An aluminium foundry that makes brackets and small housings needs a cold chamber die casting machine for its mid-sized dies. One operator should run it through two shifts. The machine itself must fetch melt from a holding furnace beside it, cast, push the part off and spray the die. The dies already exist, so their fittings are fixed. The shop is hot and wet, with metal splash and release agent in the air. The foundry supplies dies, furnace, 400 V, water at 4 bar and air at 6 bar. We plan to build 40 machines a year, at a cost of at most €95,000 each.

| Need | Target or limit |
|---|---|
| Locking force | at least 2,200 kN |
| Dies | 280 to 540 mm thick, up to 520 mm wide, lowered in from above; moving half up to 500 kg |
| Die opening | at least 340 mm |
| Aluminium per shot | 1.5 kg |
| Pressure on the metal | adjustable, 55 to 75 MPa |
| Plunger speed, empty | at least 5 m/s |
| Ejection | 110 kN over 70 mm |
| Spray travel down into the die | at least 650 mm |
| Output | 70 shots an hour |
| Space, apart from the reach to the furnace | 6.0 x 2.0 m, 4.0 m high |
| Mass with oil | at most 12 t |
| Connected power | at most 25 kW |
| Guarding | EN 869; no moving part within reach |
| Die clamping | T-slot 22 |
| Die's metal inlet | seat 101.6 mm across, 12 mm deep, 125 mm under the die's centre; its 60 mm bore runs up to 130 mm past the platen face, and the plunger must follow through it |
| Die's ejector plate | pushed at four points, 150 mm apart across and 100 mm in height |

---

## Large forces from 25 kW

Two loads rule the layout. Locking needs 2,200 kN, but hardly any movement. The shot needs speed first and pressure afterwards. I work at 140 bar with one vane pump of 55 cm³ at 1,470 rpm, which gives 81 L/min.

| Choice | Alternative at the brief's limits | Taken |
|---|---|---|
| Locking | Direct cylinder: 2,200 kN / 14 MPa needs a 447 mm bore and 53 L per 340 mm stroke, or 40 s of pump flow | Double five-point toggle, driven by a 100 mm cylinder |
| Fast shot | Pump alone: 5 m/s on a 110 mm piston takes 47.5 L/s, or 665 kW at 140 bar | 70 L accumulator, recharged between shots |
| Casting pressure | Larger piston: 75 MPa on a 60 mm tip needs a 139 mm bore, and 76 L/s at 5 m/s | 110 mm piston with an intensifier |
| Die thickness | Spacers or four nuts turned singly, with parallelism to reset each time | Four nuts turned together by one ring gear |

## Locking by stretching four bars

The clamp cylinder gives 7,854 mm² x 14 MPa = 110 kN. The toggle is laid out for 2,450 kN, a gain of 22. Each tie bar then carries 613 kN. That is 64 MPa in its 110 mm shank and about 74 MPa at the root of the Tr110x6 thread, far below the yield of 42CrMo4. But it returns with each shot, so the thread's fatigue life must be worked out before release. Over some 2,330 mm the bars stretch 0.7 mm, and this stretch is the locking force.

The bars stand 584 mm apart, face to face, so a 520 mm die passes between them.

Each main toggle pin is 70 mm across and works in four shear planes: 1,228 kN / 4 / 3,790 mm² = 81 MPa. The bushes see about 110 MPa at lock, so they are aluminium bronze, fed with oil through the pins. Their wear at this pressure must be tested.

The rear platen moves along the bars to suit the die. A 20 rpm motor drives an 18-tooth pinion, the ring and four 36-tooth nuts. At 10 rpm and 6 mm pitch this makes 1 mm/s. Limit switches end the travel at die thicknesses of 250 and 600 mm.

The moving platen, with up to 500 kg of die, rides on four bronze shoes over C45 steel strips, so the bars need not carry it. The shoes are 1 in 40 wedges; sliding them along their seats takes up wear.

## Getting the melt in close to the die

If the pour hole lay behind the 280 mm fixed platen, the plunger would need about 130 mm more stroke. I hollow out the platen's back instead, so that the cup can pour at x = 180 mm, inside the platen's thickness. The stroke is then 370 mm, ending 150 mm past the die face.

With the die's bore 130 mm deep, 350 mm of bore lies ahead of the tip and holds 0.99 L. A 1.5 kg shot at 2.4 kg/L fills 63% of it.

A C-frame carries the shot cylinder and leaves its sides open for the ladle. At 261 kN the lower four of its eight M24 bolts take two thirds of the pull, because the shot axis is low: 44 kN each on average, or 124 MPa. The four M24 screws between shot head and manifold see more: 27.4 MPa inside a 127 mm seal gives 87 kN each, or 246 MPa, against a yield of 1,080 MPa for class 12.9. The preload and fatigue of both sets are still to be worked out. Two dowels, reamed through frame and platen together, keep the cylinder in line with the sleeve.

The intensifier's 140/100 mm piston multiplies pressure by 1.96. A full shot draws about 4.4 L from the accumulator and lowers it from 140 to about 124 bar. That still leaves 82 MPa on the metal before friction. A relief valve on the intensifier's ring room sets lower pressures.

## Ladling and spraying without a robot

A robot for each task would weigh heavily on €95,000. The ladler has two 0.37 kW worm gear motors, one for the arm and one for the cup's tilt. A bar sliding through the forearm's tail steers the forearm, which saves a third drive.

The sprayer has a 750 mm air cylinder between two hollow rods that also carry the air. Its boom traverses 400 mm at 20 mm/s. Out and back would cost 40 s of the 51 s that 70 shots an hour allow. In production the boom therefore stays out and only the lift works; the raised tubes clear the platens by 26 mm. The traverse serves die changes.

## Forty machines a year: what each process asks

Eleven large casting shapes are needed, most of them once per machine. Full-mould casting uses a foam piece for each, so there are no pattern sets to pay for or store, and lugs and pockets need no draft. Machined faces carry stock.

| Pieces | Material | Process |
|---|---|---|
| Base with built-in oil tank | S235 | Sawn sections and laser-cut plate, welded, stress relieved; pads milled last in one setting |
| Platens, long links, crosshead, C-frame | Cast steel | Full-mould casting, milled and bored |
| Shot cylinder | 42CrMo4 | Full-mould casting, bored, gun-drilled, honed |
| Tie bars | 42CrMo4 | Turned, threaded, hard chromed |
| Toggle pins | 41CrAlMo7 | Turned, nitrided, ground |
| Link bushes, die height nuts | Bronze CuAl10 | Turned from cast tube; nuts also hobbed |
| Shot sleeve | H13 | Turned, nitrided, honed |
| Plunger tip | Beryllium copper | Turned, water-cooled |
| Shot manifold | C45 | Milled, gun-drilled, bores honed |
| Ladle arm; forearm | Aluminium A356; ductile iron | Full-mould casting, milled |
| Ladle cup | Cast iron | Sand casting on a core |
| Guards, doors, cabinet | DC01 | Laser-cut, bent, powder-coated |

Motors, pump, valves, accumulator, cooler, bearings, chains, seals, rails, switches and controls are bought to standard interfaces.

## Keeping hands out of the die

A 600 mm die, fully open, leaves a space 980 mm long. A door of 620 mm would leave about 380 mm of it bare, so both doors are 1,050 mm wide and cover all of it. On the operator's side a light curtain behind the door is a second guard. The curtain's beams lie 303 mm from a die that fills the bar gap; at a hand speed of 2 m/s this leaves 0.15 s to stop, of which the curtain itself takes 15 ms.

While a door is open, a spring pushes a pawl into one of seven catches in a bar on the moving platen.

## Order of assembly

1. Weld the base with its tank, mill the pads, fit the power pack.
2. Set the fixed platen with sleeve and plunger, then the rear platen, crosshead, clamp cylinder and links.
3. Lower in the moving platen with its ejector, pin it, and push the tie bars in from the rear.
4. Fit nuts, ring gear and height motor.
5. Align and bolt the C-frame, ream and drive its dowels; add shot cylinder, manifold and accumulator.
6. Fit pipes, sprayer, ladler, panel, cabinet, wiring, covers and doors.

## Check against the brief

| Target | Verdict |
|---|---|
| Locking force | Met by layout, 2,450 kN; confirm by bar strain. The hollowed fixed platen's stress and bending must be calculated before release |
| Dies | Met: 250 to 600 mm thick, 584 mm between bars; front shoes near 1.2 MPa by estimate with the die half. The parked sprayer overhangs the fixed platen by 78 mm, so a die goes down ahead of it and is then moved up to the platen |
| Opening | Met, 380 mm |
| 1.5 kg shot | Sleeve holds it; the ladle's dose is to be tested |
| Metal pressure | Upper end not shown: 82 MPa after a full shot leaves 7 for friction, which must be measured; adjustable to below 55 |
| Plunger speed | To be tested; 6 m/s is estimated |
| Ejection | Met: 9,503 mm² x 14 MPa = 133 kN over 80 mm |
| Spray travel | Met, 750 mm |
| Output | To be tested with the boom left out; missed if it parks after each shot |
| Space | Met with the cabinet shut: 5.38 x 1.79 m, 3.48 m high. Missed while its door stands open, at about 2.4 m wide; whether it may swing 0.4 m over the limit for service must be settled with the foundry before release |
| Mass | Met by estimate, 10.2 t with oil; to be weighed |
| Power | Met: 20 kW of motors and 0.5 kW of controls, about 23 kW with the motors' losses |
| Guarding | Missed: toggle, plunger coupling and ladler are open. Interlocked guards round all three must come with the machine, whose width has 0.2 m to spare. A hand can also reach in over the doors, which end 1.69 m above the floor, and up from below, through the 62 mm between their rails and the base. It can also go round the doors' ends, through the 133 mm between the base and the screens and button panel, where the light curtain does not see it. Before release both gaps must be shut, and both doors must rise to the height that ISO 13857 sets against reaching over, together with the screens and the button panel at their ends, so that no hand goes round them. Leaves so tall also need a guide higher up, which must leave the die its way in from above. The curtain's stopping time is to be tested |
| Die clamping | Met: T-slot 22 in both platens |
| Metal inlet | Met in size: 101.6 x 12 mm spigot, 125 mm under centre, whose play in the dies' seats must still be set; the 60 mm plunger reaches 150 mm past the face |
| Ejector points | Met: four pins at 150 x 100 mm |
| Hot, wet shop | Not shown: the cabinet door is sealed for IP54, but the heat inside and the fire risk of oil beside the melt must be settled before release |
| Build cost | Not costed; the parts list must be priced against €95,000 before release. Foam patterns, the welded base, the single pump and the two-motor ladler serve it |

Points still open:
- At 140 bar the pump needs 123 N m before losses, and its motor is rated at 120, so full pressure at full flow must stay brief. How long it lasts in each cycle, and how warm the motor gets, must be worked out.
- Between catches the moving platen can close by up to about 60 mm before the pawl meets the next one. Whether pawl, bar and screws then stand the force that the toggle makes of the clamp's 110 kN, which grows as the die closes, has to be calculated. Before release a second, monitored valve must be added that blocks the clamp's closing oil when a door opens or a beam is broken, so that a stuck main valve cannot use this gap.
- The ladle arm's three grease nipples open into its closed room, not into a bearing, so grease reaches the tilt rod's eyes only if that room is filled. The shafts' bushes are self-lubricating, but the elbow crank turns on its shaft without one. Before release the eyes and this crank must get such bushes too.

The model does not yet have the changes required above: it still lacks the interlocked guards, the higher doors, screens and button panel, the closed gaps under all of these, the second valve and the bushes in the tilt rod's eyes and the elbow crank.

design.py (build123d, millimetres) builds the pieces and their assembly, and ends with product, the parts list, where each made piece names the folder of its shop programs. Part 1 of 14:

FILE: design.py
"""Cold chamber die casting machine, 250 t, with ladler and sprayer.

x = 0 is the fixed platen's die face."""
import functools
from math import acos, atan2, ceil, cos, degrees, dist, hypot, pi, radians, sin, sqrt, tan

from build123d import *


# ---- Main sizes
CLAMP_Z = 1230  # clamp axis above the floor
SHOT_DROP = 125  # shot axis under it
SHOT_Z = CLAMP_Z - SHOT_DROP
BAR_D, BAR_GAP = 110, 584
BAR = (BAR_GAP + BAR_D) / 2  # tie bars from the axis, in y and z
DIE_HEIGHT, DIE_MIN, DIE_MAX = 560, 250, 600
CLAMP_STROKE, EJECT_STROKE, SHOT_STROKE, BOOST_STROKE = 455, 80, 370, 60
SPRAY_STROKE, TRAVERSE_STROKE, DOOR_STROKE = 750, 400, 1450
RUN = 0.1  # play of a running fit, off the shaft
END_PLAY = 0.2  # beside an eye or hub
RELIEF_R = 1.5  # of a relief groove in hardened steel
BACKLASH = 0.3  # off each gear's teeth
TIGHT, LARGE_TIGHT = 0.04, 0.08  # interference of a pressed bush, and of one over 50 across or a shrunk hub
CLOSE_IN = 0.07  # a bush that is pressed in by LARGE_TIGHT shrinks so much, and is bored that much wider
PISTON_PLAY, BAND_W, BAND_T = 0.5, 15, 1.5  # a steel piston clears its bore and rides on a band of guide tape
SEAL_LEAD, RING_LEAD = (5, 1.8), (2.5, 0.9)  # length and depth of the 20 degree lead-ins for lip seals and for O-rings
SHEET = 2  # guards and boxes
EDGE_BREAK, CAST_EDGE = 0.3, 2  # chamfers where a hand meets a milled edge, and a casting's rim
FIXTURE_HOLE = 9  # holds a piece that is too large for the vise on the mill's plate
OVERRUN, TWIST_DRILL = 0.3, 26  # diameters that an oil way runs past a crossing; wider ways have a flat floor
START_SLOPE, START_FLAT = 15, 0.5  # a way that enters more degrees off square starts on a milled flat, so much wider than its drill
SENSOR_REACH, SENSOR_GAP, SENSOR_TAIL = 45, 2, 24  # of a proximity switch: from its seat to its face, on to its target, and back to its lead
SIDES = (-1, 1)
CORNERS = [(-BAR, BAR), (BAR, BAR), (BAR, -BAR), (-BAR, -BAR)]

# ---- Base
BASE_X0, BASE_X1, SILL_X0 = -2450, 1085, -3000
BASE_Y, BASE_TOP = 550, 645  # half width, top of the beams
SILL, SILL_WEB, SILL_FLANGE = 125, 6.5, 9  # H 125 x 125
BEAM_W, BEAM_H, BEAM_WALL = 200, 120, 6
BEAM_Z = BASE_TOP - BEAM_H
POST_W, POST_D, POST_WALL, POST_H = 120, 100, 5, BEAM_Z - SILL
TAPPED_WALL = 8  # of the hollow sections that take M8 screws
POST_X = (-1820, -1083, -640, 215, 1025)
INNER_Y, DECK_Y = BASE_Y - POST_D, BASE_Y - BEAM_W  # behind the posts, between the beams
ANCHOR_X, ANCHOR_BAY = (-2400, -1762, -688, 156, 960), 130
PLATE = 6
TANK_X0, TANK_X1, TANK_H, TANK_WALL = -2440, -1083, POST_H - PLATE, 5
CLEANOUT = (-2130, 320)  # x, z on the far wall
THERMOMETER = (-2310, 287)
FILLER = (-2075, 200)  # x, y on the lid
SIGHT_GLASS, DRAIN = (-1400, 435), (-2330, 170)  # x, z on the far wall
SOCKET_H = 18
BAY_X0 = 155  # closed bay under the injection end
WAY_Y, WAY_X0, WAY_X1, WAY_W, PAD_T, STRIP_T = 400, -2130, -150, 90, 15, 10
WAY_TOP = BASE_TOP + PAD_T + STRIP_T
TAIL_X1, TAIL_W, TAIL_POST = 1620, 200, 100
OUTRIGGER_X1 = 1395
LADLER_X, LADLER_Y, LADLER_TURN, LADLER_FOOT = 1185, -440, 37, 290
RAIL_X0, RAIL_X1, RAIL_Y, RAIL_T, RAIL_H, RAIL_Z = -2125, 202, 620, 16, 45, (507.5, 607.5)
RAIL_BRACKET_X = (-2095, -985, -405, 170)
CABINET_ARM_X, ARM = (-2965, -2520), 50

# ---- Clamp
PLATEN_W, PLATEN_H, PLATEN_BOSS, REAR_BOSS, FIXED_FOOT = 850, 904, 210, 244, 56
FIXED_T, MOVING_T, REAR_T = 280, 300, 275
REAR_X = -2050  # back face of the rear platen
SHOE_T, SHOE_L, SHOE_LIP, SHOE_SCREWS, SHOE_GROOVE = 12, 80, (8, 22), [(-18, 12), (18, 12)], [(-30, -35), (30, 35)]
SHOE_TAPER, SHOE_SHIFT, SHOE_SEAT = 1 / 40, 8, 100  # a shoe is a wedge: pushed along its seat, it lifts or lowers the platen by 0.2
SOLE = WAY_TOP + SHOE_T - CLAMP_Z  # underside of the sliding feet
BAR_X0, BAR_THREAD, BAR_PITCH, NUT_L = -2145, 475, 6, 85  # Tr110x6
SLOT_Z, SLOT_Y, SLOT_START = (-200, -100, 100, 200), (-110, 110), (170, 240)  # T-slots
T_SLOT = [(0, 11 + EDGE_BREAK), (EDGE_BREAK, 11), (24, 11), (24, 19), (40, 19), (40, -19), (24, -19), (24, -11), (EDGE_BREAK, -11), (0, -11 - EDGE_BREAK)]
BAR_BUSH, BAR_BUSH_L, EJECT_HOLE = 130, 110, 26  # in the moving platen
REAR_WEB, HEAD_SPIGOT, NUT_JOURNAL, SLEEVE_SEAT = 75, 100, 140, 120  # in the rear platen
LIFT_X, REAR_LIFT_X, C_LIFT_X = 130, 190, 560  # lifting holes over the castings' centres of mass
NUT_OIL_X, BAR_OIL_X, FOOT_OIL_Z, LUBE_WAY = 30, -130, SOLE + 16, 8  # lubrication drillings
REAR_SHOES, MOVING_SHOES, REAR_FOOT_X, MOVING_FOOT_X, FOOT_INLET_X = (50, 470), (-288, -48), 5, -335, 290
SCOOP_X = 110  # floor of the ladle's scoop in the fixed platen
ARM_END, GUIDE_Y, GUIDE_D, GUIDE_BUSH = 648, 280, 50, 62  # side arms of the rear platen and the crosshead's rods
LOCK_SENSOR_X, SHUT_SENSOR_X, LOCK_FLAG = 587, 545, 56  # they read a flag under the crosshead in the last 8 of its stroke, and just before the die halves touch
# Five-point toggle, upper half, (x, z) from the clamp axis: pivot, knee, front pin, lever pin, crosshead pin
REAR_LINK, FRONT_LINK, SHORT_LINK, LEVER = 310, 430, 122, 280
LOCK_SLOPE, LEVER_ANGLE, CROSS_Z = 4, 23.5, 140
PIVOT = (-1690, 390)
PIN_D, PIN_BUSH, EYE_R, SMALL_PIN_D, SMALL_BUSH, SMALL_EYE_R = 70, 84, 70, 45, 55, 42
LUG_IN, LUG_OUT, TOGGLE_Y, SHORT_Y = 85, 170, 230, 35  # faces across the toggle
LINK_IN, LINK_OUT = LUG_IN + END_PLAY, LUG_OUT - END_PLAY
CLAMP_BORE, CLAMP_ROD, CLAMP_TUBE, CLAMP_PISTON, CLAMP_HEAD = 100, 56, 130, 85, 50  # bores
CLAMP_SEAL, CLAMP_HEELS, CLAMP_ROD_SEAL, CLAMP_ROD_HEEL = (85, CLAMP_BORE, 10), ((22, -1), (63, 1)), (CLAMP_ROD, 71, 10), (2, -1)
CLAMP_FLANGE, OPENING_R, CAP_LUG, HEAD_PORT, OIL_WAY, OIL_WAY_X = 45, 95, 135, 210, 14, -19  # the head's flange, radius and angles of the opening hose's ports, drillings
ROD_LAND = 0.4  # play in the steel land that backs a rod seal and keeps its thrust off the bush
BARREL_SEAT, BARREL_STEP = 12, 4  # the sealed spigot at each end of a barrel: its length
BARREL_RING, LOCK_RING, CAP_THREAD = 5, 14, 48  # from a barrel's end to its O-ring; width of the ring that locks a cap, and where their thread ends
CAP_PORTS = (16, -3)  # y of the closing and the opening port between the valve block and the cap
CLAMP_END = -CLAMP_HEAD - CLAMP_PISTON - CLAMP_STROKE  # end of the barrel, from the rear platen
MODULE, NUT_TEETH, RING_TEETH, PINION_TEETH, RING_BORE = 5, 36, 160, 18, 660  # die height gears
PINION_Y = MODULE * (RING_TEETH + PINION_TEETH) / 2
CUP_D, CUP_H, GEAR_W, GEAR_COVER, BAR_CAP, SHELL_SCREW_X = 240, 70, 55, 90, 295, -30
STOOL_Z, PINION_POCKET, MOTOR_NOTCH = 70, 80, 90  # the height motor's stool: half its height, the pinion's room, half the cover's notch
HEIGHT_LIMITS, LIMIT_Y = {"thickest die": 360, "thinnest die": 390}, 339  # x and y of the switches that end the die height's travel, inside the rear platen's far foot, clear of the hoses
CLAMP_PAD_L, CLAMP_PAD_W, DOG_LAP = 70, 30, 1  # the pads that are their dogs, and how far each passes its switch's axis at the limit
COVER_TIES = [(200, -135), (-200, -135)]  # y, z where leads are tied to the gear cover
EJECT_FLOOR, EJECT_PLATE, EJECT_BRIDGE = -200, -330, -370  # from the moving platen's die face
EJECT_BORE, EJECT_ROD, EJECT_TUBE, EJECT_PISTON, EJECT_PORT_Y = 110, CLAMP_ROD, 130, 60, 76
EJECT_SEAL, EJECT_HEELS, EJECT_ROD_SEAL, EJECT_ROD_HEEL = (95, EJECT_BORE, 10), ((18, -1), (42, 1)), CLAMP_ROD_SEAL, (-35, -1)
EJECT_POSTS, EJECT_PINS = ([(a * y, b * z) for a in SIDES for b in SIDES] for y, z in ((155, 75), (75, 50)))
HOOD_X0, HOOD_X1, HOOD_Y, HOOD_Z0, HOOD_Z1 = -107, 619, 474, 407, 522  # from the rear platen
HOOD_SEATS = [(x, y) for x in (50, 225) for y in (-150, 150)]
PAWL_X, PAWL_STROKE, PAWL_BORE, PAWL_BLOCK = 152, 12, 30, 70
PAWL_Z, CATCH_R, CATCH_FLOOR, SAFETY_END = 29, 17.5, 5, -1390  # of the safety bar, whose catches leave the pawl 2.5 above and below
BAR_SEAT, PAWL_SEAT = ((-MOVING_T, -80), (-275, -225)), ((100, 201), (-285, -161))  # x and y of their milled seats on the platens
CATCHES = [*[(x, x + 6) for x in range(-1340, -1000, 60)], (-980, -947)]  # from the shut die to the open one
BACK_STOP, PAWL_BRIDGE = (-45, -33.5), (58, 66)  # y of the pawl block's cheek behind the bar, z of its bridge over it
STROKE_SWITCH_X, OPENED = (420, 470), 380  # "opened" and "slow" on the rear platen; the opening at which the cam has pressed the first
CAM_X = REAR_X + STROKE_SWITCH_X[0] + OPENED + DIE_HEIGHT
SWITCH_COVER_Y, CAM_BAR_Y, TRIP_Y = 520, 474, 447

# ---- Injection end
TIP_D, SLEEVE_D, SPIGOT_D, SLEEVE_COLLAR, SLEEVE_END, POUR_X = 60, 95, 101.6, 25, 262, 180
TIP_X, TIP_L, PLUNGER_D = SHOT_STROKE - 150, 70, 45  # the tip ends its stroke 150 past the platen
COUPLING_X0, COUPLING_X1, PLUNGER_BUTT = 741, 833, 787  # the coupling's front, the piston's shoulder, and where rod and piston meet
COUPLING_L, COUPLING_LOCKS = COUPLING_X1 - COUPLING_X0 - 2, (23, 65)  # it stays clear of the shoulder; its set screws
TIP_HOLLOW, TIP_ROOM, TIP_THREAD, TIP_SPIGOT = 30, 31, 36, 44  # the tip's water room, seal seat and thread, and how far the rod reaches into it
WATER_BORE, WATER_TUBE, WATER_IN_X, WATER_OUT_X = 14, 8, 722, 686  # cooling of the tip
TIP_WATER = (520, 280)  # x, y of its cocks on the deck
SHOT_SENSOR, SHOT_SENSOR_X, SENSOR_ARM_X, COUPLING_FLATS = (158, 55), 885, 66, 75  # y, z of the plunger's transducer, its front end, and its arm on the coupling
C_DOWELS, DOWEL_D = [(128, -371), (128, 371)], 16
C_IN, C_OUT, C_Y, C_THROAT, C_LENGTH, C_BACK_Y = 290, 462, 80, 600, 850, 140  # C-frame, from the fixed platen's back
SHOT_BORE, SHOT_ROD, SHOT_PISTON, SHOT_TUBE, SHOT_NOSE = 110, 70, 90, 190, 220  # bores
SHOT_SEAL, SHOT_HEELS, SHOT_ROD_SEAL, SHOT_ROD_HEELS = (95, SHOT_BORE, 10), ((-68, -1), (-22, 1)), (SHOT_ROD, 85, 10), ((-15, 1), (10, 1))
SHOT_X0, SHOT_X1 = FIXED_T + C_LENGTH, 1535  # flanges of the shot cylinder
SHOT_FRONT = SHOT_X1 - SHOT_PISTON - SHOT_STROKE  # where the piston stops
CUSHION_D, CUSHION_L, CUSHION_GAPS = 80, 25, (0.6, 0.1)  # the neck ahead of the piston, and the gap round its spear as that enters and when it is home
OUTLET_ROOM, OUTLET_WAY, OUTLET_Z, OUTLET_BOSS, GLAND_SEAT = 38, 36, -82.5, 76, 42  # the rod side's way out
GLAND_X = SHOT_FRONT - CUSHION_L - OUTLET_ROOM - GLAND_SEAT
GLAND_PLAY = 0.06  # in its seat: a gap that a hard O-ring bridges at 275 bar
CHECK_VALVE, CHECK_THREAD = (120, 93, 125), (56, 2)  # in the manifold, under the fast shot's cartridge
SAFETY_VALVE = (-115, 175)  # y, z in the manifold's end
BLOCK_X0, BLOCK_X1, BLOCK_Y, BLOCK_Z0, BLOCK_Z1 = 1608, 1985, 165, -270, 288  # shot manifold; z from the shot axis
BOOST_BORE, BOOST_NOSE, BOOST_PISTON, BOOST_PORT = 140, 100, 70, (-113, 10)
BOOST_SEAL, BOOST_HEELS, NOSE_SEAL, NOSE_HEEL = (125, BOOST_BORE, 10), ((-50, -1), (-20, 1)), (85, BOOST_NOSE, 10), (-180, -1)
CAVITY_50, CAVITY_32 = (90, 68, 100, 122), (60, 45, 70, 85)  # ISO 7368, sizes 50 and 32: both bores and their depths
SHOT_COVER = 55  # of the fast shot's cartridge
SWITCH_PORT = ((BLOCK_X0 - SHOT_X1) / 2, -142, 186)  # of the pressure switch, on the shot head
SCREW_STEM, SCREW_THREAD, SCREW_COLLAR = 26, 24, (40, 12)  # of the stroke screw: its stem, its thread, and the diameter and thickness of its collar
BOTTLE_X, BOTTLE_D, BOTTLE_STRAP, STRAP_D = 1900, 350, 376, 356.4
BLEED_X, BLEED_Z = 280, 220  # the accumulator's bleed valve, on the manifold's front
SLOW_VALVE, PUMP_WAY_Z, CHARGE_WAY, BOTTLE_SWITCH_Z = (141, -115), -235, (256, 95), 95  # in the manifold's back: x, z of the slow shot's valve; x, y of the way up to the accumulator
RING_ROOM_X, BACK_PRESSURE_Z, TANK_WAY = 226, -30, (-20, -165)  # the way out of the intensifier's ring room, and y, z of the tank gallery
SCREW_IN, SIDE_PORT_Y = (19, 28, 50, 62), BLOCK_Y - 39  # a screw-in valve's nose and room, and their depths; where a way meets that room
WHEEL_TURN = 19 * 360  # the hand wheel shortens the intensifier's stroke by up to 38
ROD_PIPE, ROD_PIPE_D = (-100, -203), 53  # y, z of the rod side's return pipe, and its diameter
DOWN_PIPE_X, FEED_PIPE_X, PIPE_Y = 1715, 1940, -65

# ---- Power pack, valves and pipes
MOTOR_BED = 20
PUMP_X, PUMP_Z, MOTOR_Y, BELL_L = -2720, SILL + MOTOR_BED + 180, -90, 180  # IEC 180 flange face; behind the cabinet
SUCTION_Y = MOTOR_Y - BELL_L - 100
NG6_BOLTS = [(-20.25, 15.5), (20.25, 16.25), (20.25, -16.25), (-20.25, -15.5)]  # ISO 4401-03
NG10_BOLTS = [(-27, -23), (-27, 23), (27, -23), (27, 23)]  # ISO 4401-05
NG16_BOLTS, NG16_SMALL_BOLTS = [(a * 50.8, b * 34.95) for a in SIDES for b in SIDES], [(-16.7, 36.55), (-0.8, -36.55)]  # ISO 4401-07
NG6_PORTS = {"P": (1.25, -10.4), "A": (-7.55, 0), "B": (9.95, 0), "T": (1.25, 10.4)}
NG10_PORTS = {"P": (0, 16.7), "A": (-10.3, 1.6), "B": (10.3, 1.6), "T": (-23.8, -9.5), "T1": (23.8, -9.5)}
NG16_PORTS = {"P": (-0.8, 20.65), "A": (-16.7, -20.65), "B": (15.1, -20.65), "T": (-32.5, 20.65)}
VALVE_PORTS = {"Pilot valve": NG6_PORTS, "Way valve": NG6_PORTS, "Main valve": NG10_PORTS, "Pressure valve": NG10_PORTS, "Slow shot valve": NG16_PORTS}
G14, G38, G12, G34, G1, G114, G112, G2 = (13.16, 1.337), (16.66, 1.337), (20.96, 1.814), (26.44, 1.814), (33.25, 2.309), (41.91, 2.309), (47.8, 2.309), (59.61, 2.309)  # ISO 228 pipe threads
MAIN_Y, RETURN_Z, PRESSURE_Z, MAIN_END = 635, 250, 385, (1135, 135, 500)  # the cooler and the pressure main, along the far side
RETURN_Y, RETURN_D, RETURN_WALL, RETURN_X0, RETURN_TEE_X, RETURN_TEE = 380, 88.9, 3.2, -1300, 1110, 120  # the shot end's return runs through the base into the tank
PUMP_BLOCK_X, PUMP_BLOCK_Z, FILTER = -2310, 555, (-2290, -285)
TEE_BORE, TEE_PORT_X = 76, (25, 75)  # the bore stays 2 under the ports' threads
BLOCK_SCREW_X, PAD_SCREWS = (-112, 112), (-22.5, 22.5)
COOLER_X0, COOLER_X1, COOLER_IN, COOLER_OUT = -2000, -1000, -1925, -1200  # its ends, its inlet and its outlet
COOLED_OIL, COOLER_ELBOW = (-1690, 330), (48, 70)  # x, z at which it enters the tank; reach and tail of its hoses' elbows
RELIEF, BLOCK_OUTLET = (38, 90), (92, -55)  # on the pump block: y, z of the relief valve and x, z of the port to the cooler
CORE_FOOT = (-75, 80, -50, 70, 150)  # the core block's lower half: x, y and height
CORE_FLOW, CORE_INLET = (-10, 62), (-56, 70, 62)  # y, z of its flow valve, and its pressure port
WATER_D, RISER_X = 33.7, (-675, 122)  # 1 inch pipe
WATER_Y = -BASE_Y - WATER_D / 2
AIR_X, AIR_Y, AIR_RISE, AIR_RUN, PIPE_THREAD = 510, PLATEN_W / 2 + 8 + WATER_D / 2, 960, 880, 22
AIR_FILTER_Z, AIR_COCK_L = 1762, 100

# ---- Ladler, in its own frame: X along the shoulder shaft, Y toward the pour hole
PEDESTAL, PEDESTAL_Z0, PEDESTAL_Z1 = 150, 695, 1195
SHOULDER_Z, LADLE_ARM, ARM_LEAN, ARM_R = 1385, 620, 5, 78
ARM_X0, ARM_X1, FOREARM_X0, FOREARM_X1, CUP_X = -315, -240, -420, -392, -529
GUIDE_X, GUIDE_POST_X, GUIDE_RISE, GUIDE_BAR, SLIDER_Z = -196, -165, 385, 935, 230  # the bar that steers the forearm
ROD_END, ROD_END_BALL, ROD_END_EYE, ROD_END_STUD, ROD_END_SEAT = 16, (28.58, 21), (42, 15), 66, 35  # ISO 12240-4 K: bore and thread, diameters and widths, lengths from the centre
FOREARM_HUB, TILT_BUSH_L, WRIST_FLANGE = FOREARM_X0 - 26, 34, 6
SCOOP_TILT, DOSE_TILT, POUR_SWING = 60, 42, -53  # the cup dips at the first, and keeps 2 kg at the second; the arm's angle with the spout over the pour hole
PROBE_REACH = 190  # of the electrodes from their screw: they meet the melt with the cup's weir under it and the forearm above it
CRANK_R, CRANK_ANGLE = 48, 102.5  # parallel rod of the cup's tilt
CHAIN_08B, CHAIN_06B = (12.7, 8.51, 7.75, 11.8), (9.525, 6.35, 5.72, 8.2)  # ISO 606: pitch, roller, inner width, plate
CASE_X0, CASE_X1, CHAIN_X, WRIST_CHAIN_X = 20, 90, 60, -403
TOP_SHAFT, FOREARM = (195, 725), 623.5  # Y, Z from the shoulder, and from elbow to wrist
ARM_BUCKLE, WRIST_BUCKLE = (8, 13, 110), (6, 9, 80)  # the chains' turnbuckles: thread, flats and length
ARM_TEETH, TOP_TEETH, WRIST_TEETH = 57, 17, 19
WRIST_SQUARE, SQUARE_PLAY, SPROCKET_BACK = 18, 0.15, 8  # the square that drives the cup at any heat, its play off the shaft, and from the chain to its sprockets' back
KEY_L, MOTOR_KEYS = 25, (-5, 30)  # where the two keys of a gearbox begin
LADLE_BOX = (430, 128, 878)
LADLE_ENTRY, LADLE_GLANDS = (150, 48), [(120, 760), (190, 560), (-185, 60)]  # in its back

# ---- Sprayer
SPRAY_POST_X, SPRAY_POST, SADDLE_Z, SADDLE_X = 350, 140, 2404, (150, 470)
POST_HEEL = 95  # from the post's axis to the bolts in its sole
SPRAY_X, SPRAY_ROD_Y, SPRAY_ROD = -10, 125, 35  # the lift's axis and its two hollow rods
BOOM_X0, BOOM_X1, BOOM_Y, BOOM_TOP, BOOM_H, VALVE_BOX_X = 55, 885, 130, 2460, 108, 620
BOOM_RAIL_Y, BOOM_RAIL_L, BOOM_BLOCK_X, LEAD_Z = 95, 820, (200, 420), 2428
BOOM_SENSORS = {"boom parked": (-159, 76), "boom out": (144, 102)}  # in the valve box; each reads its own dog on the saddle
BOOM_BUFFER = (55, SADDLE_Z - 10)  # y, z of the buffers that end the traverse
HEAD_Z0, HEAD_Z1, YOKE_Z, AGENT_JET = 2165, 2275, 3385, (28, -150, 42)
SPRAY_TUBE_X, SPRAY_TUBE_Y, SPRAY_TUBE_L = (10, 29, 48), range(-60, 61, 30), 455  # the last row blows the die dry
LIFT_LENGTH = SPRAY_STROKE + 106  # ISO 15552, bore 50
VALVE_BOX, MANIFOLD_Z, VALVE_GLAND, VALVE_ENTRY, LIFT_HOSE_HOLE = (350, 260, 300), 2520, (125, 215), (20, 190), (110, 24)
BOOM_TIE_X, BOOM_LANES = (160, 320), (-20, 14)  # where the lift's hoses and its cable are tied to the boom
MANIFOLD, SPRAY_AIR_X, LIFT_AIR_X, AGENT_X = (-160, 105, 60), -135, -85, 80  # its ends and depth, and its three ways
HOSE_Y, MAST_H, AGENT_GLAND = (-75, -25, 25, 75), 470, (-110, 45)

# ---- Doors, button panel and cabinet
DOOR_X, DOOR_Y, DOOR_Z, DOOR_W, DOOR_H, DOOR_D = -287, 680, 1058, 620, 1270, 35
WINDOW_Z, WINDOW_PITCH, WINDOW_BAR = 170, (46, 68), 6
ROLLER_X, ROLLER_D, STIFFENER_T, DOOR_CAM_Z = 238, 52, 15, 680
DOOR_WING = 430  # each door is so much wider toward the rear platen, and covers the die space at its widest
GUARD_Y, GUARD_X, GUARD_FLANGE, GUARD_SCREWS = 637, 1, 66, [(-57, z) for z in (-225, -75, 75, 225)]  # screens from the platens' sides to the doors
CURTAIN, CURTAIN_Y, CURTAIN_Z, CURTAIN_LEAD, CURTAIN_SCREW = (30, 30, 810), -595, 1235, -250, 360  # depth, width and height of a light bar, its place, and z of its lead and screws
CURTAIN_HOLE = 7  # ISO 273 coarse, as a light bar's two M6 lie far apart
INTERLOCK_X = 90  # the tongue switch, from the middle of the shut door
BUFFER_D, BUFFER_H, BUFFER_Y = 25, 15, 660
PANEL, PANEL_X, PANEL_Y, PANEL_Z = (198, 215, 924), 131, -680, 780
PANEL_COLUMN = 59
PANEL_ENTRIES, PANEL_SPINES, PANEL_SPINE_Y = [(-55, 64), (-3, 64)], (-30, 25), 90  # the cables' glands, and their wires' way up the box
# Rows of the panel, by height: s selector, g green button, l lit button, r red button, m start mushroom, e emergency stop
PANEL_ROWS = {870: " l ", 810: "sss", 750: "ggg", 682: "llr", 622: "sgm", 552: "sss", 492: "sss", 430: "sss", 360: "sls", 300: "gss", 232: "m e", 152: " l ", 92: "sss", 34: "gss"}
PANEL_SIDE = [(128, 875 - 66 * k) for k in range(6)]
CABINET_X, CABINET_Y, CABINET_W, CABINET_D, CABINET_H, CABINET_LIP = -2820, -1000, 740, 445, 1364, 24
CABINET_GAP, HINGE_IN, LEAF_D = 4, 12, 22
JAMB_Y, JAMB_OPENING, SEAL_W = 30, (-326, 301, -640, 640), 10  # the frame behind the door, clear of its swing, and the seal on it
EARTH_POINT = (CABINET_ARM_X[0] - CABINET_X, 200)  # on the floor
CABINET_SIDE = [(168, 1183), (278, 1183)]
SCREEN, SCREEN_Z, KEY_Z, ISOLATOR_Z, LOCK_X = (270, 236), 440, 624, 20, -295
CABINET_ENTRIES = [(-80, 36), (-260, 36)]  # the pump motor's cable and the supply pass its back
HOOD_L, HOOD_WINDOW = 130, (45, 40, 12)  # where the cabinet opens into the hollow top beam: half width, half height, corner
# On the mounting plate, from its middle
FIELD_ROW, POWER_ROW = -275, 145
RAIL_ROWS, DUCT_ROWS = (460, 250, 20, -190, -360, -545), (565, 355, POWER_ROW, -105, FIELD_ROW, -445)
ROW_L, DUCT_W, RISER_DUCT_W, DUCT_D, DUCT_PITCH, DUCT_FINGER, RAIL_SEAT = 495, 40, 60, 80, 22.5, 3, 2
RISER_DUCT_X = -(ROW_L + RISER_DUCT_W) / 2
BOARD, BOARD_SEAT, CHANNELS, BOARD_SUPPLY_X = (170, 100, 1.6), 16, 12, -67.5
BOARD_PLACES = [(1, -157.5), (1, 22.5), (4, -157.5)]  # rail and place along it
BEAM_LANES = (164, 148, 125, 110, 92, 72, 45)  # the cables on the front beam's floor, from its front
LANE_SLACK = (10, -13, -34, -10, -4, -10, -4, -14)  # on each trunk's length: those in the beam cut their corners
POWER_DEPTH, FEEDER_DEPTH, CONTROL_DEPTH = 18, 37, 58  # the wires' three levels in the ducts
STRIP_X, ENTRY_DEPTH = 215, 34  # where the field cables' jackets begin; the level of the two power cables' cores
DEVICE_HOLE = 22.3  # IEC 60947-5-1

# ---- Hoses, tubes and leads: outside diameter; the fitting's thread, its length, hexagon and reach
OIL_HOSE = "SAE 100R17 hydraulic"  # compact hose for 210 bar; DN12, DN19 and DN25 may be bent to radii of 90, 120 and 150
LINE_SIZES = {"DN25": (38, G1, 18, 41, 80), "DN19": (30, G34, 16, 32, 66), "DN12": (23, G12, 14, 27, 48), "DN10": (20, G38, 12, 22, 46),
              **dict.fromkeys(("conduit", "cable"), (28, (32, 1.5), 10, 40, 34))}
GLAND_SEALS = {"conduit": 24, "cable": 17.2, "Cable gland": 8.2, "Lead gland": 5.8}  # as they are closed
ELBOW_REACH, ELBOW_DROP = 48, 45
JUNCTION, GLAND_PITCH, GLAND_BORE, GLAND_GRIP = (120, 80, 55), 27, 25, 10
TIE_SLOT, LUG_H, CLIP_H, CLIP_BORE_Z = (14, 4), 6.5, 16, 10
VALVE_SEAM, VALVE_LIP, LID_FLANGE = 26, 50, 22  # the valve box's lid begins so far from its left wall, on a lip so wide
LIFT_HOSE_X, LIFT_CLIP_Z = 42, (140, 440, 740)  # the hose to the lift cylinder's upper cap, and its clips
DOOR_LEAD = (-30, 545)  # x, z at which the door switches' cables pass the top beams
RING_GROOVES = {2: (1.5, 2.8), 3: (2.3, 4), 3.5: (2.7, 4.5)}  # ISO 3601-2, static: depth and width by the cord
WIPER_H, WIPER_W = 4, 5  # ISO 6195 type A groove
SOCKET_FLOOR = 8  # of a welding flange
OIL_TUBE_Z, OIL_TUBE_X = 14, 16  # where a tube leaves its elbow
LUBE_Y, LUBE_OUTLETS = -PLATEN_W / 2 - 10, [(85, -30), (85, -85)]

# ---- Materials and finishes
S235, S355, DC01, C45, CRMO = "mild steel S235", "structural steel S355", "steel DC01", "steel C45", "alloy steel 42CrMo4"
CAST_STEEL, IRON, NITRIDING, H13 = "cast steel", "cast iron", "nitriding steel 41CrAlMo7", "tool steel H13"
BRONZE, ALU, CAST_ALU, BRASS, PU = "bronze CuSn12", "aluminium 6061-T6", "aluminium A356", "brass C360", "rubber PU"
GREY, BLUE, DARK, RED, WHITE = "#d0d5dc paint", "#42598a paint", "blackened steel", "#d2201f paint", "#f4f5f6 paint"


# ---- Standard fasteners: coarse pitch, clearance hole, socket head diameter, socket, hexagon across flats, hexagon head height, nut height
# Cap screws are of class 12.9 and bolts of 10.9; on the clamp, the injection end, the ladler and the sprayer they are set with threadlocker.
METRIC = {4: (0.7, 4.5, 7, 3, 7, 2.8, 3.2), 5: (0.8, 5.5, 8.5, 4, 8, 3.5, 4.7), 6: (1, 6.6, 10, 5, 10, 4, 5.2), 8: (1.25, 9, 13, 6, 13, 5.3, 6.8),
          10: (1.5, 11, 16, 8, 16, 6.4, 8.4), 12: (1.75, 13.5, 18, 10, 18, 7.5, 10.8), 16: (2, 17.5, 24, 14, 24, 10, 14.8),
          20: (2.5, 22, 30, 17, 30, 12.5, 18), 24: (3, 26, 36, 19, 36, 15, 21.5), 30: (3.5, 33, 45, 22, 46, 18.7, 25.6)}
RIGHT, LEFT, BACK, FRONT, UP, DOWN = (1, 0, 0), (-1, 0, 0), (0, 1, 0), (0, -1, 0), (0, 0, 1), (0, 0, -1)
PAINTED_OVER = ("Cap screw M10x25", "Cap screw M16x55", "Bolt M16x45", "Bolt M16x130", "Bolt M24x80")  # with the castings, after assembly
CUT = Mode.SUBTRACT


# ======== Features. Each works on the open BuildPart. Across X a sketch is (y, z), across Y (x, z), across Z (x, y).
def across(axis, at):
    return {"X": Plane.YZ.offset(at), "Y": Plane.XZ.offset(-at), "Z": Plane.XY.offset(at)}[axis]


def pull(sketch, axis, start, end, mode=Mode.ADD):
    """Extrudes a sketch from start to end along an axis."""
    extrude(across(axis, start) * sketch, amount=end - start, dir={"X": RIGHT, "Y": BACK, "Z": UP}[axis], mode=mode)


def block(x0, x1, y0, y1, z0, z1, mode=Mode.ADD):
    with Locations(((x0 + x1) / 2, (y0 + y1) / 2, (z0 + z1) / 2)):
        Box(abs(x1 - x0), abs(y1 - y0), abs(z1 - z0), mode=mode)


def boss(axis, d, start, end, at=((0, 0),), mode=Mode.ADD):
    with BuildSketch() as s:
        with Locations(*at):
            Circle(d / 2)
    pull(s.sketch, axis, start, end, mode)


def bore(axis, d, start, end, at=((0, 0),)):
    boss(axis, d, start, end, at, CUT)


def drilling(d, start, end):
    """A slanted hole from point to point."""
    add(Solid.make_cylinder(d / 2, dist(start, end), Plane(start, z_dir=Vector(end) - Vector(start))), mode=CUT)


def hexagon(axis, flats, start, end, at=((0, 0),), mode=Mode.ADD):
    with BuildSketch() as s:
        with Locations(*at):
            RegularPolygon(flats / 2, 6, major_radius=False)
    pull(s.sketch, axis, start, end, mode)


def outline(corners):
    """A sketch from corners (u, v) or (u, v, radius)."""
    with BuildSketch() as s:
        with BuildLine():
            Polyline(*[c[:2] for c in corners], close=True)
        make_face()
        for c in corners:
            if len(c) > 2 and c[2]:
                fillet(s.vertices().sort_by_distance((c[0], c[1], 0))[0], c[2])
    return s.sketch


def rect(u0, u1, v0, v1, r=0):
    return [(u0, v0, r), (u1, v0, r), (u1, v1, r), (u0, v1, r)]


def prism(axis, corners, start, end, mode=Mode.ADD):
    pull(outline(corners), axis, start, end, mode)


def swung(r, angle, about=(0, 0)):
    return about[0] + r * cos(radians(angle)), about[1] + r * sin(radians(angle))


def ring(circle, n, first=0, about=(0, 0)):
    return [swung(circle / 2, first + 360 * k / n, about) for k in range(n)]


def grid(us, vs):
    return [(u, v) for u in us for v in vs]


def tangent(a, b):
    """The angle at which a taut line leaves circle a (u, v, r) for circle b, anticlockwise."""
    return degrees(atan2(b[1] - a[1], b[0] - a[0]) - acos((a[2] - b[2]) / dist(a[:2], b[:2])))


def taut(circles):
    """The sketch of a link: a taut line round circles (u, v, r), listed anticlockwise."""
    turns = [tangent(a, b) for a, b in zip(circles, circles[1:] + circles[:1])]
    with BuildSketch() as s:
        with BuildLine():
            for k, (c, n) in enumerate(zip(circles, circles[1:] + circles[:1])):
                CenterArc(c[:2], c[2], turns[k - 1], (turns[k] - turns[k - 1]) % 360)
                Line(swung(c[2], turns[k], c), swung(n[2], turns[k], n))
        make_face()
    return s.sketch


def link(axis, circles, start, end, mode=Mode.ADD):
    pull(taut(circles), axis, start, end, mode)


def spun(axis, corners, mode=Mode.ADD):
    """Revolves corners (along, radius) or (along, radius, fillet) about X or Z."""
    plane = Plane.XY if axis == "X" else Plane((0, 0, 0), x_dir=UP, z_dir=BACK)
    revolve(plane * outline(corners), Axis.X if axis == "X" else Axis.Z, mode=mode)


def turned(axis, start, steps, hole=0, edge=1, lead=0):
    """A stepped round: steps are (diameter, where it ends); both outer ends are chamfered by edge, the hole's by lead."""
    corners, at = [], start
    for d, end in steps:
        corners += [(at, d / 2), (end, d / 2)]
        at = end
    if edge:
        r0, r1 = corners[0][1], corners[-1][1]
        corners = [(start, r0 - edge), (start + edge, r0), *corners[1:-1], (at - edge, r1), (at, r1 - edge)]
    spun(axis, [(start, hole / 2 + lead), *corners, (at, hole / 2 + lead), *[(at - lead, hole / 2), (start + lead, hole / 2)] * bool(lead)])


def box_section(axis, w, h, wall, start, end):
    prism(axis, rect(-w / 2, w / 2, -h / 2, h / 2, 1.5 * wall), start, end)
    prism(axis, rect(wall - w / 2, w / 2 - wall, wall - h / 2, h / 2 - wall, wall / 2), start, end, CUT)


def h_section(axis, w, h, web, flange, start, end):
    half = [(w / 2, 0), (w / 2, flange), (web / 2, flange), (web / 2, h - flange), (w / 2, h - flange), (w / 2, h)]
    prism(axis, half + [(-u, v) for u, v in reversed(half)], start, end)


def folded(axis, path, t, start, end, r=None):
    """Bent sheet with square bends. The path is one face; the metal lies to its left. r is the inside radius."""
    r = r or t
    ways = [((b[0] - a[0]) / dist(a, b), (b[1] - a[1]) / dist(a, b)) for a, b in zip(path, path[1:])]
    face, other = [], []
    for k, (u, v) in enumerate(path):
        near = ways[max(k - 1, 0):k + 1]
        turn = near[0][0] * near[-1][1] - near[0][1] * near[-1][0]
        face.append((u, v, abs(turn) * (r + t * (turn > 0))))
        other.append((u - t * sum(w[1] for w in near), v + t * sum(w[0] for w in near), abs(turn) * (r + t * (turn < 0))))
    prism(axis, face + other[::-1], start, end)


def tray(w, h, depth, t=SHEET):
    """A panel on y = 0, centred in x and z, with four flanges toward +y and relieved corners."""
    a, b, relief = w / 2, h / 2, 2 * t + 0.5
    folded("Z", [(-a, depth), (-a, 0), (a, 0), (a, depth)], t, relief - b, b - relief)
    folded("X", [(depth, b), (0, b), (0, -b), (depth, -b)], t, relief - a, a - relief)


def wrap(w, depth, lip, z0, z1):
    """Back and sides of a box, with two lips on its open front at y = 0."""
    a = w / 2
    folded("Z", [(a - lip, 0), (a, 0), (a, depth), (-a, depth), (-a, 0), (lip - a, 0)], SHEET, z0, z1)


def pipe(points, d, wall, radius):
    """Bent tube, or rod if wall is 0."""
    with BuildLine() as way:
        FilletPolyline(*points, radius=radius)
    with BuildSketch(Plane(points[0], z_dir=Vector(points[1]) - Vector(points[0]))) as s:
        Circle(d / 2)
        if wall:
            Circle(d / 2 - wall, mode=CUT)
    sweep(s.sketch, way.wire())


def gear(axis, module, teeth, start, end):
    """Involute spur gear, 20 degrees, with a tooth on the sketch's first axis."""
    pitch = module * teeth / 2
    base, root, tip = pitch * cos(radians(20)), pitch - 1.25 * module, pitch + module
    involute = lambda r: tan(acos(base / r)) - acos(base / r)
    half = lambda r: degrees((pi * module / 2 - BACKLASH) / (2 * pitch) + involute(pitch) - involute(r))
    corner, sunk, step = 0.2 * module, 1.05 * module, 360 / teeth  # the hob's corner, which leaves the root fillet: its radius and the depth of its centre
    land = (pi * module / 2 + BACKLASH) / 2 - 1.25 * module * tan(radians(20)) - corner * tan(radians(35))
    foot = []
    for roll in (f * sunk / tan(radians(20)) for f in (0, 0.1, 0.25, 0.55, 1)):
        u, v = (a * (1 + corner / hypot(roll, sunk)) for a in (roll, sunk))
        foot.append((hypot(u, pitch - v), step / 2 - degrees((land - roll) / pitch + atan2(u, pitch - v))))
    low, edges = max(foot[-1][0], base), []
    for k in range(teeth):
        for side in SIDES:
            edges.append(Edge.make_spline([Vector(swung(r, k * step + side * half(r))) for r in (low + (tip - low) * f for f in (0, 0.1, 0.3, 0.6, 1))]))
            edges.append(Edge.make_spline([Vector(swung(r, k * step + side * a)) for r, a in (*foot[:-1], (low, half(low)))]))
        edges.append(Edge.make_three_point_arc(*[swung(tip, k * step + f * half(tip)) for f in (-1, 0, 1)]))
        edges.append(Edge.make_three_point_arc(*[swung(root, k * step + a) for a in (foot[0][1], step / 2, step - foot[0][1])]))
    pull(Face(Wire(edges)), axis, start, end)


def pitch_radius(chain, teeth):
    return chain[0] / 2 / sin(pi / teeth)


def sprocket(axis, chain, teeth, middle):
    """Teeth for a chain (pitch, roller, inner width, plate height), with a roller seat on the sketch's first axis."""
    r, seat = pitch_radius(chain, teeth), chain[1] / 2 + 0.1
    gap = taut([(r, 0, seat), (r + chain[1], 0, 1.75 * seat)])
    with BuildSketch() as s:
        Circle(r + 0.4 * chain[1])
        for k in range(teeth):
            add(gap, rotation=360 * k / teeth, mode=CUT)
    pull(s.sketch, axis, middle - 0.465 * chain[2], middle + 0.465 * chain[2])


def roller_chain(axis, chain, wheels, middle, buckle):
    """A chain round two wheels (u, v, teeth): two rows of plates and the rollers between them.
    It only swings to and fro, so that a turnbuckle (thread, flats, length) in the middle of each strand takes up its slack."""
    pitch, roller, width, plate = chain
    a, b = [(u, v, pitch_radius(chain, n)) for u, v, n in wheels]
    rollers, strands = [], []
    for c, other, n in ((a, b, wheels[0][2]), (b, a, wheels[1][2])):
        on, off = tangent(other, c), tangent(c, other)
        rollers += [swung(c[2], 360 * k / n, c) for k in range(n) if (360 * k / n - on) % 360 <= (off - on) % 360]
        p, q = Vector(swung(c[2], off, c)), Vector(swung(other[2], off, other))
        p, q = p + (q - p).normalized() * pitch * (-off * n / 360 % 1), q - (q - p).normalized() * pitch * (off * (wheels[0][2] + wheels[1][2] - n) / 360 % 1)
        count = round((q - p).length / pitch)
        strands.append(Location(across(axis, middle)) * Location(Plane((p + q) / 2, x_dir=q - p, z_dir=UP)))
        rollers += [tuple(p + (q - p) * (k / count))[:2] for k in range(count + 1)]
    band = taut([(u, v, r + plate / 2) for u, v, r in (a, b)]) - taut([(u, v, r - plate / 2) for u, v, r in (a, b)])
    for side in SIDES:
        pull(band, axis, middle + side * width / 2, middle + side * (width / 2 + pitch / 4))
    boss(axis, roller, middle - width / 2, middle + width / 2, rollers)
    d, flats, length = buckle
    with BuildPart(mode=Mode.PRIVATE) as turnbuckle:
        boss("X", d, -length / 2, length / 2)
        hexagon("X", flats, -length / 4, length / 4)
        for s in SIDES:
            hexagon("X", flats, s * (length / 4 + 0.5), s * (length / 4 + 0.6 * d))  # lock nuts
            block(s * (length / 2 - 3), s * (length / 2 + pitch / 2), -0.45 * plate, 0.45 * plate, -width / 2 - 1, width / 2 + 1)
    add([at * Pos(-length / 2, -pitch, -pitch) * Solid.make_box(length, 2 * pitch, 2 * pitch) for at in strands], mode=CUT)
    add([at * turnbuckle.part for at in strands])


def u_cup(inner, outer, high):
    """ISO 5597 lip seal: its heel on z = 0, its lips toward +z, pressing on groove and bore."""
    section = ((0.55, 0.5), (1, 0.3), (1, 0.05), (0.85, -0.09), (0.4, 0), (0, 0), (0, 1), (0.4, 1), (0.85, 1.09), (1, 0.95), (1, 0.7))
    spun("Z", [(a * high, (inner + f * (outer - inner)) / 2) for a, f in section])


def seal_grooves(seal, *heels):
    """Grooves about X for a seal (inner, outer, height); each heel is (x, the way of the lips)."""
    for x, way in heels:
        spun("X", rect(x, x + way * (seal[2] + RUN), seal[0] / 2, seal[1] / 2), CUT)


def band_groove(bore_d, x):
    """Takes a guide band about X, whose middle is at x."""
    spun("X", rect(x - BAND_W / 2 - RUN, x + BAND_W / 2 + RUN, bore_d / 2 - BAND_T, bore_d / 2), CUT)


def guide_band(bore_d):
    turned("X", -BAND_W / 2, [(bore_d - RUN, BAND_W / 2)], bore_d - 2 * BAND_T, edge=0.5)


def lead_in(mouth, d, lead=SEAL_LEAD):
    """Eases a seal into a bore whose mouth looks along the z axis of that place."""
    add(mouth * Pos(0, 0, -lead[0]) * Solid.make_cone(d / 2, d / 2 + lead[1], lead[0]), mode=CUT)


def wiper(rod):
    """ISO 6195 type A: its heel from z = 0 in the groove, its lip toward +z on the rod."""
    r = rod / 2
    spun("Z", [(0, r + 0.5), (0, r + WIPER_H), (WIPER_W, r + WIPER_H), (WIPER_W, r + 2), (WIPER_W + 3, r + 0.5), (WIPER_W + 3, r - 0.4), (WIPER_W, r + 0.5)])


def wiper_groove(rod, face, way):
    """Takes a wiper 2 behind a face that looks along X toward way."""
    spun("X", rect(face - way * (2 + WIPER_W), face - way * 2, rod / 2 - 1, rod / 2 + WIPER_H), CUT)
    bore("X", rod + 5, face - way * 2, face)


def at_wiper(on, face, way):
    return on * facing((face - way * (2 + WIPER_W), 0, 0), (way, 0, 0))


def undercut(d, pitch, shoulder, way, axis="X"):
    """DIN 76 relief of a male thread that lies from its shoulder toward way."""
    spun(axis, rect(shoulder, shoulder + way * 2 * pitch, d / 2 - 0.75 * pitch, d / 2 + 1), CUT)


def round_relief(axis, d, shoulder, way):
    """A half-round groove in the corner of a hardened journal that lies from its shoulder toward way."""
    middle = shoulder + way * RELIEF_R
    with Locations(across(axis, middle)):
        Torus(d / 2, RELIEF_R, mode=CUT)


def oil_groove(axis, d, at, inside=True):
    """A ring groove, 4 x 1.5, in a bore or on a journal."""
    spun(axis, rect(at - 2, at + 2, d / 2 + (-1 if inside else 1), d / 2 + (1.5 if inside else -1.5)), CUT)


def spanner_flats(flats, x0, x1):
    for s in SIDES:
        block(x0, x1, s * flats / 2, s * flats, -flats, flats, CUT)


def barrel(tube, inside, length):
    """A cylinder tube along X with a spigot for an O-ring ahead of the thread at each end."""
    seat, r = (tube - BARREL_STEP - RUN) / 2, tube / 2
    half = [(3, inside / 2), (0, inside / 2 + 1), (0, seat - 0.5), (1.5, seat), (BARREL_SEAT, seat), (BARREL_SEAT, r - 1.5), (BARREL_SEAT + 1.5, r)]
    spun("X", half + [(length - x, v) for x, v in reversed(half)])


def barrel_socket(tube, floor, mouth):
    """Takes a barrel's end: the O-ring's seat with its lead-in, a relief and the thread."""
    way, seat, r = (1 if mouth > floor else -1), (tube - BARREL_STEP) / 2, tube / 2
    step, thread = floor + way * (BARREL_SEAT - 1), floor + way * (BARREL_SEAT + 3)
    spun("X", [(floor, 0), (floor, seat), (step - way * 1.5, seat), (step, seat + 0.6), (step, r + 0.25), (thread, r + 0.25), (thread, r), (mouth, r), (mouth, 0)], CUT)


def pipe_socket(port, pipe_d, top):
    """The port of a welding flange whose face is z = 0, and the socket for its pipe."""
    bore("Z", port, 0, top)
    bore("Z", pipe_d + 0.2, SOCKET_FLOOR * top / abs(top), top)


def tie_slots(axis, start, end, at, turn=0):
    """Pairs of slots in a sheet; a cable is tied to the bridge between them, which lies along the sketch's first axis unless it is turned."""
    wide = max(TIE_SLOT[1], end - start)
    with BuildSketch() as s:
        with Locations(*[Location(point, turn) for point in at]):
            with Locations((0, -wide - 1), (0, wide + 1)):
                SlotOverall(TIE_SLOT[0], wide)
    pull(s.sketch, axis, start, end, CUT)


def in_grooves(on, *heels):
    return [on * facing((x, 0, 0), (way, 0, 0)) for x, way in heels]


def facing(point, way, x=None):
    """A place whose z axis points the given way."""
    return Location(Plane(point, x_dir=x or (BACK if abs(way[0]) > 0.9 else RIGHT), z_dir=way))


# ======== The parts list. Each piece is entered above its function, with the places and bodies of its copies.
PIECES, AT, BODY, MAKER = {}, {}, {}, {}
SCREWS = []  # every screw and stud, with the pieces that it passes and enters
OIL_WAYS = {}  # piece: its oil lines, each a list of drillings (diameter, mouth, where it meets the next[, plug in its mouth, or depth of a sunk start flat]) in its own coordinates
RINGS = []  # every O-ring, with the piece that has its groove
HOLES = {}  # piece: its screw holes in its own coordinates, once it is built


def listed(name, entry, places, body):
    PIECES[name], AT[name] = entry, list(places)
    BODY[name] = [body] * len(places) if isinstance(body, str) else body

    def keep(function):
        MAKER[name] = functools.cache(function)
        return MAKER[name]
    return keep


def made(name, material, finish, *places, body="frame", **more):
    return listed(name, {"folder": name.lower().replace(" ", "_").replace("-", "_"), "material": material, "finish": finish, **more}, places, body)


def bought(name, sold_as, material, finish, grams, *places, body="frame", stud=None, **more):
    """stud: (diameter, pitch, length, piece) if it screws into that piece (or each copy into its own) by a thread that runs down from z = 0."""
    if stud:
        d, pitch, length, into = stud
        more["threads"] = [male(d, pitch, 0, -length, "Z"), *more.get("threads", [])]
        SCREWS.extend(dict(at=at, d=d, pitch=pitch, length=length, grip=0, sink=0, through=(), into=into if isinstance(into, str) else into[k], copy=None, holds=[])
                      for k, at in enumerate(places))
    return listed(name, {"bought": sold_as, "material": material, "finish": finish, "grams": grams, **more}, places, body)


def tap_drill(d, pitch):
    return round(d - pitch, 1)


def male(d, pitch, start, end, axis="X", at=(0, 0)):
    point = lambda a: {"X": [a, *at], "Y": [at[0], a, at[1]], "Z": [*at, a]}[axis]
    return {"male": True, "d": d, "pitch": pitch, "from": point(start), "to": point(end)}


def female(*sizes):
    return {**male(*sizes), "male": False}

@functools.cache
def make_fastener(name):
    """ISO 4762 cap screw, ISO 4017 bolt, ISO 7380 button screw, tapping screw or ISO 4032 nut."""
    kind, size = name.rsplit(" ", 1)
    d, length = (*map(float, size.lstrip("M").split("x")), 0)[:2]
    _, _, head, socket, flats, high, nut = METRIC[round(d)]
    with BuildPart() as p:
        if kind == "Nut":
            hexagon("Z", flats, 0, nut)
            bore("Z", d, 0, nut)
        elif kind == "Bolt":
            turned("Z", -length, [(d, 1)], edge=0.6)
            hexagon("Z", flats, 0, high)
        elif kind == "Cap screw":
            turned("Z", -length, [(d, 0), (head, d)], edge=0.6)
            hexagon("Z", socket, 0.45 * d, d, mode=CUT)
        elif kind == "Tapping screw":
            spun("Z", [(-length, 0), (-length, 0.1 * d), (0.8 * d - length, d / 2), (0, d / 2), (0, 0.95 * d), (0.83 * d, 0.95 * d, 0.45 * d), (0.83 * d, 0)])
            for a, b in ((0.4 * d, 0.1 * d), (0.1 * d, 0.4 * d)):
                block(-a, a, -b, b, 0.4 * d, d, CUT)
        else:
            spun("Z", [(-length, 0), (-length, d / 2), (0, d / 2), (0, 0.875 * d), (0.55 * d, 0.875 * d, 0.45 * d), (0.55 * d, 0)])
            hexagon("Z", socket - 1, 0.2 * d, d, mode=CUT)
    return p.part


def fastener(name, at):
    kind, size = name.rsplit(" ", 1)
    PIECES[name] = {"bought": {"Cap screw": "ISO4762", "Bolt": "ISO4017", "Button screw": "ISO7380", "Tapping screw": "TAPPING", "Nut": "ISO4032"}[kind] + " " + size}
    if name in PAINTED_OVER:
        PIECES[name]["finish"] = GREY
    AT.setdefault(name, []).append(at)
    return f"{name}-{len(AT[name])}"


def screws(name, through, into, way, face, points, grip, sink=0, nut=False, frames=None, singly=False, clear=0, then=None, spread=0, hole=0):
    """A screwed joint, given in the coordinates of the first piece that it passes and repeated on each copy of that piece (or in each of frames).
    The heads bear at face along way, sink deep in a counterbore; grip is the thickness under them before the thread, or the nut, begins.
    In a tight place they are brought in singly, from clear further out, from one side (then), or from spread outside their pattern. The hole is ISO 273 medium unless its size is given."""
    through = (through,) if isinstance(through, str) else through
    d, length = map(float, name.split()[-1].lstrip("M").split("x"))
    heads = [Vector((face, u, v) if way[0] else (u, face, v) if way[1] else (u, v, face)) for u, v in points]
    for frame in frames or AT[through[0]]:
        for head in heads:
            at = frame * facing(head, way)
            if spread:
                then = tuple((head - sum(heads, Vector()) / len(heads)).normalized() * spread)
            SCREWS.append(dict(at=at, d=d, pitch=METRIC[d][0] if d in METRIC else 0, length=length, grip=grip, sink=sink, through=through + (into,) * nut, into=None if nut else into,
                               copy=fastener(name, at), nut=nut and fastener(f"Nut M{d:g}", at * Pos(0, 0, -grip) * Rot(180, 0, 0)), holds=[],
                               singly=singly, hole=hole, travel=length + sink + clear + 1, then=then and tuple((frame * Pos(then)).position - frame.position)))


@functools.cache
def make_o_ring(name):
    inside, cord = map(float, name.split()[-1].split("x"))
    with BuildPart() as p:
        Torus((inside + cord) / 2, cord / 2)
    return p.part


def o_rings(size, piece, *places, rod=0, tube=0, recess=False, rubber="NBR", shore=70):
    """O-rings in a piece, each about the z axis of its place: in a groove in the face z = 0 (or a plain recess), in the bore for a rod, or on a spigot in a tube.."""
    inside, cord = map(float, size.split("x"))
    deep, wide = RING_GROOVES[cord]
    name, rim = f"O-ring {size}", inside / 2 + cord
    PIECES.setdefault(name, {"bought": f"ORING {size}", "material": f"rubber {rubber}"})  # each size is stocked in one rubber
    if shore != 70:
        PIECES[name] |= {"bought": f"O-ring {size} ISO 3601, {rubber} {shore} Shore A", "finish": "black rubber"}
    if rod or tube:
        groove, z = (rod / 2 - 1, rod / 2 + deep, -wide / 2, wide) if rod else (tube / 2 - deep, tube / 2 + 1, -wide / 2, wide), 0
    else:
        groove, z = (0 if recess else rim - wide, rim, -deep, deep), -deep / 2
    for at in places:
        RINGS.append(dict(piece=piece, at=at, groove=groove, copies={}))
        for k, (on, body) in enumerate(zip(AT[piece], BODY[piece]), 1):
            AT.setdefault(name, []).append(on * at * Pos(0, 0, z))
            BODY.setdefault(name, []).append(body)
            RINGS[-1]["copies"][f"{piece}-{k}"] = f"{name}-{len(AT[name])}"


def ring_grooves(name):
    for r in RINGS:
        if r["piece"] == name:
            inner, outer, floor, high = r["groove"]
            groove = Solid.make_cylinder(outer, high)
            add(r["at"] * Pos(0, 0, floor) * (groove - Solid.make_cylinder(inner, high) if inner else groove), mode=CUT)


def barrel_rings(size, piece, tube, length):
    o_rings(size, piece, facing((BARREL_RING, 0, 0), LEFT), facing((length - BARREL_RING, 0, 0), RIGHT), tube=tube - BARREL_STEP)


def start_flats(name):
    """The spot faces on which a piece's slanted ways begin, each square to its drill: (diameter, mouth, way, depth)."""
    for d, mouth, meets, *more in (way for drillings in OIL_WAYS.get(name, {}).values() for way in drillings):
        way, wide = (Vector(meets) - Vector(mouth)).normalized(), d + START_FLAT
        square = max(map(abs, way))
        if square < cos(radians(START_SLOPE)) and not PLUG_SIZES.keys() & more:
            yield wide, Vector(mouth), way, more[0] if more else ceil(wide / 2 * tan(acos(square)) + RUN)


def oil_ways(name):
    """Drills a piece's oil ways; each runs a little past the point where it meets the next, and ends in the drill's point."""
    for drillings in OIL_WAYS[name].values():
        for d, mouth, meets, *_ in drillings:
            way = (Vector(meets) - Vector(mouth)).normalized()
            depth, point = dist(mouth, meets) + OVERRUN * d, 0.3 * d * (d <= TWIST_DRILL)
            section = Plane((0, 0, 0), x_dir=UP, z_dir=BACK) * outline([(-0.6 * d, 0), (-0.6 * d, d / 2), (depth, d / 2), (depth + point, 0)])
            add(Plane(mouth, z_dir=way) * Solid.revolve(section.face(), 360, Axis.Z), mode=CUT)
    for d, mouth, way, depth in start_flats(name):
        drilling(d, tuple(mouth - way * 0.6 * d), tuple(mouth + way * depth))


def tapped_holes(name):
    """The threads in a piece's entry, each with a core hole that runs two pitches further."""
    for t in PIECES[name]["threads"]:
        way = (Vector(t["to"]) - Vector(t["from"])).normalized()
        drilling(t["d"], t["from"], t["to"])
        drilling(tap_drill(t["d"], t["pitch"]), t["from"], tuple(Vector(t["to"]) + way * 2 * t["pitch"]))


def pipe_threads(name):
    """Brings a pipe's ends down to the threads in its entry."""
    for t in PIECES[name]["threads"]:
        length, on = dist(t["from"], t["to"]), Plane(tuple(t["from"]), z_dir=Vector(t["to"]) - Vector(t["from"]))
        add(Solid.make_cylinder(t["d"], length, on) - Solid.make_cylinder(t["d"] / 2, length, on), mode=CUT)
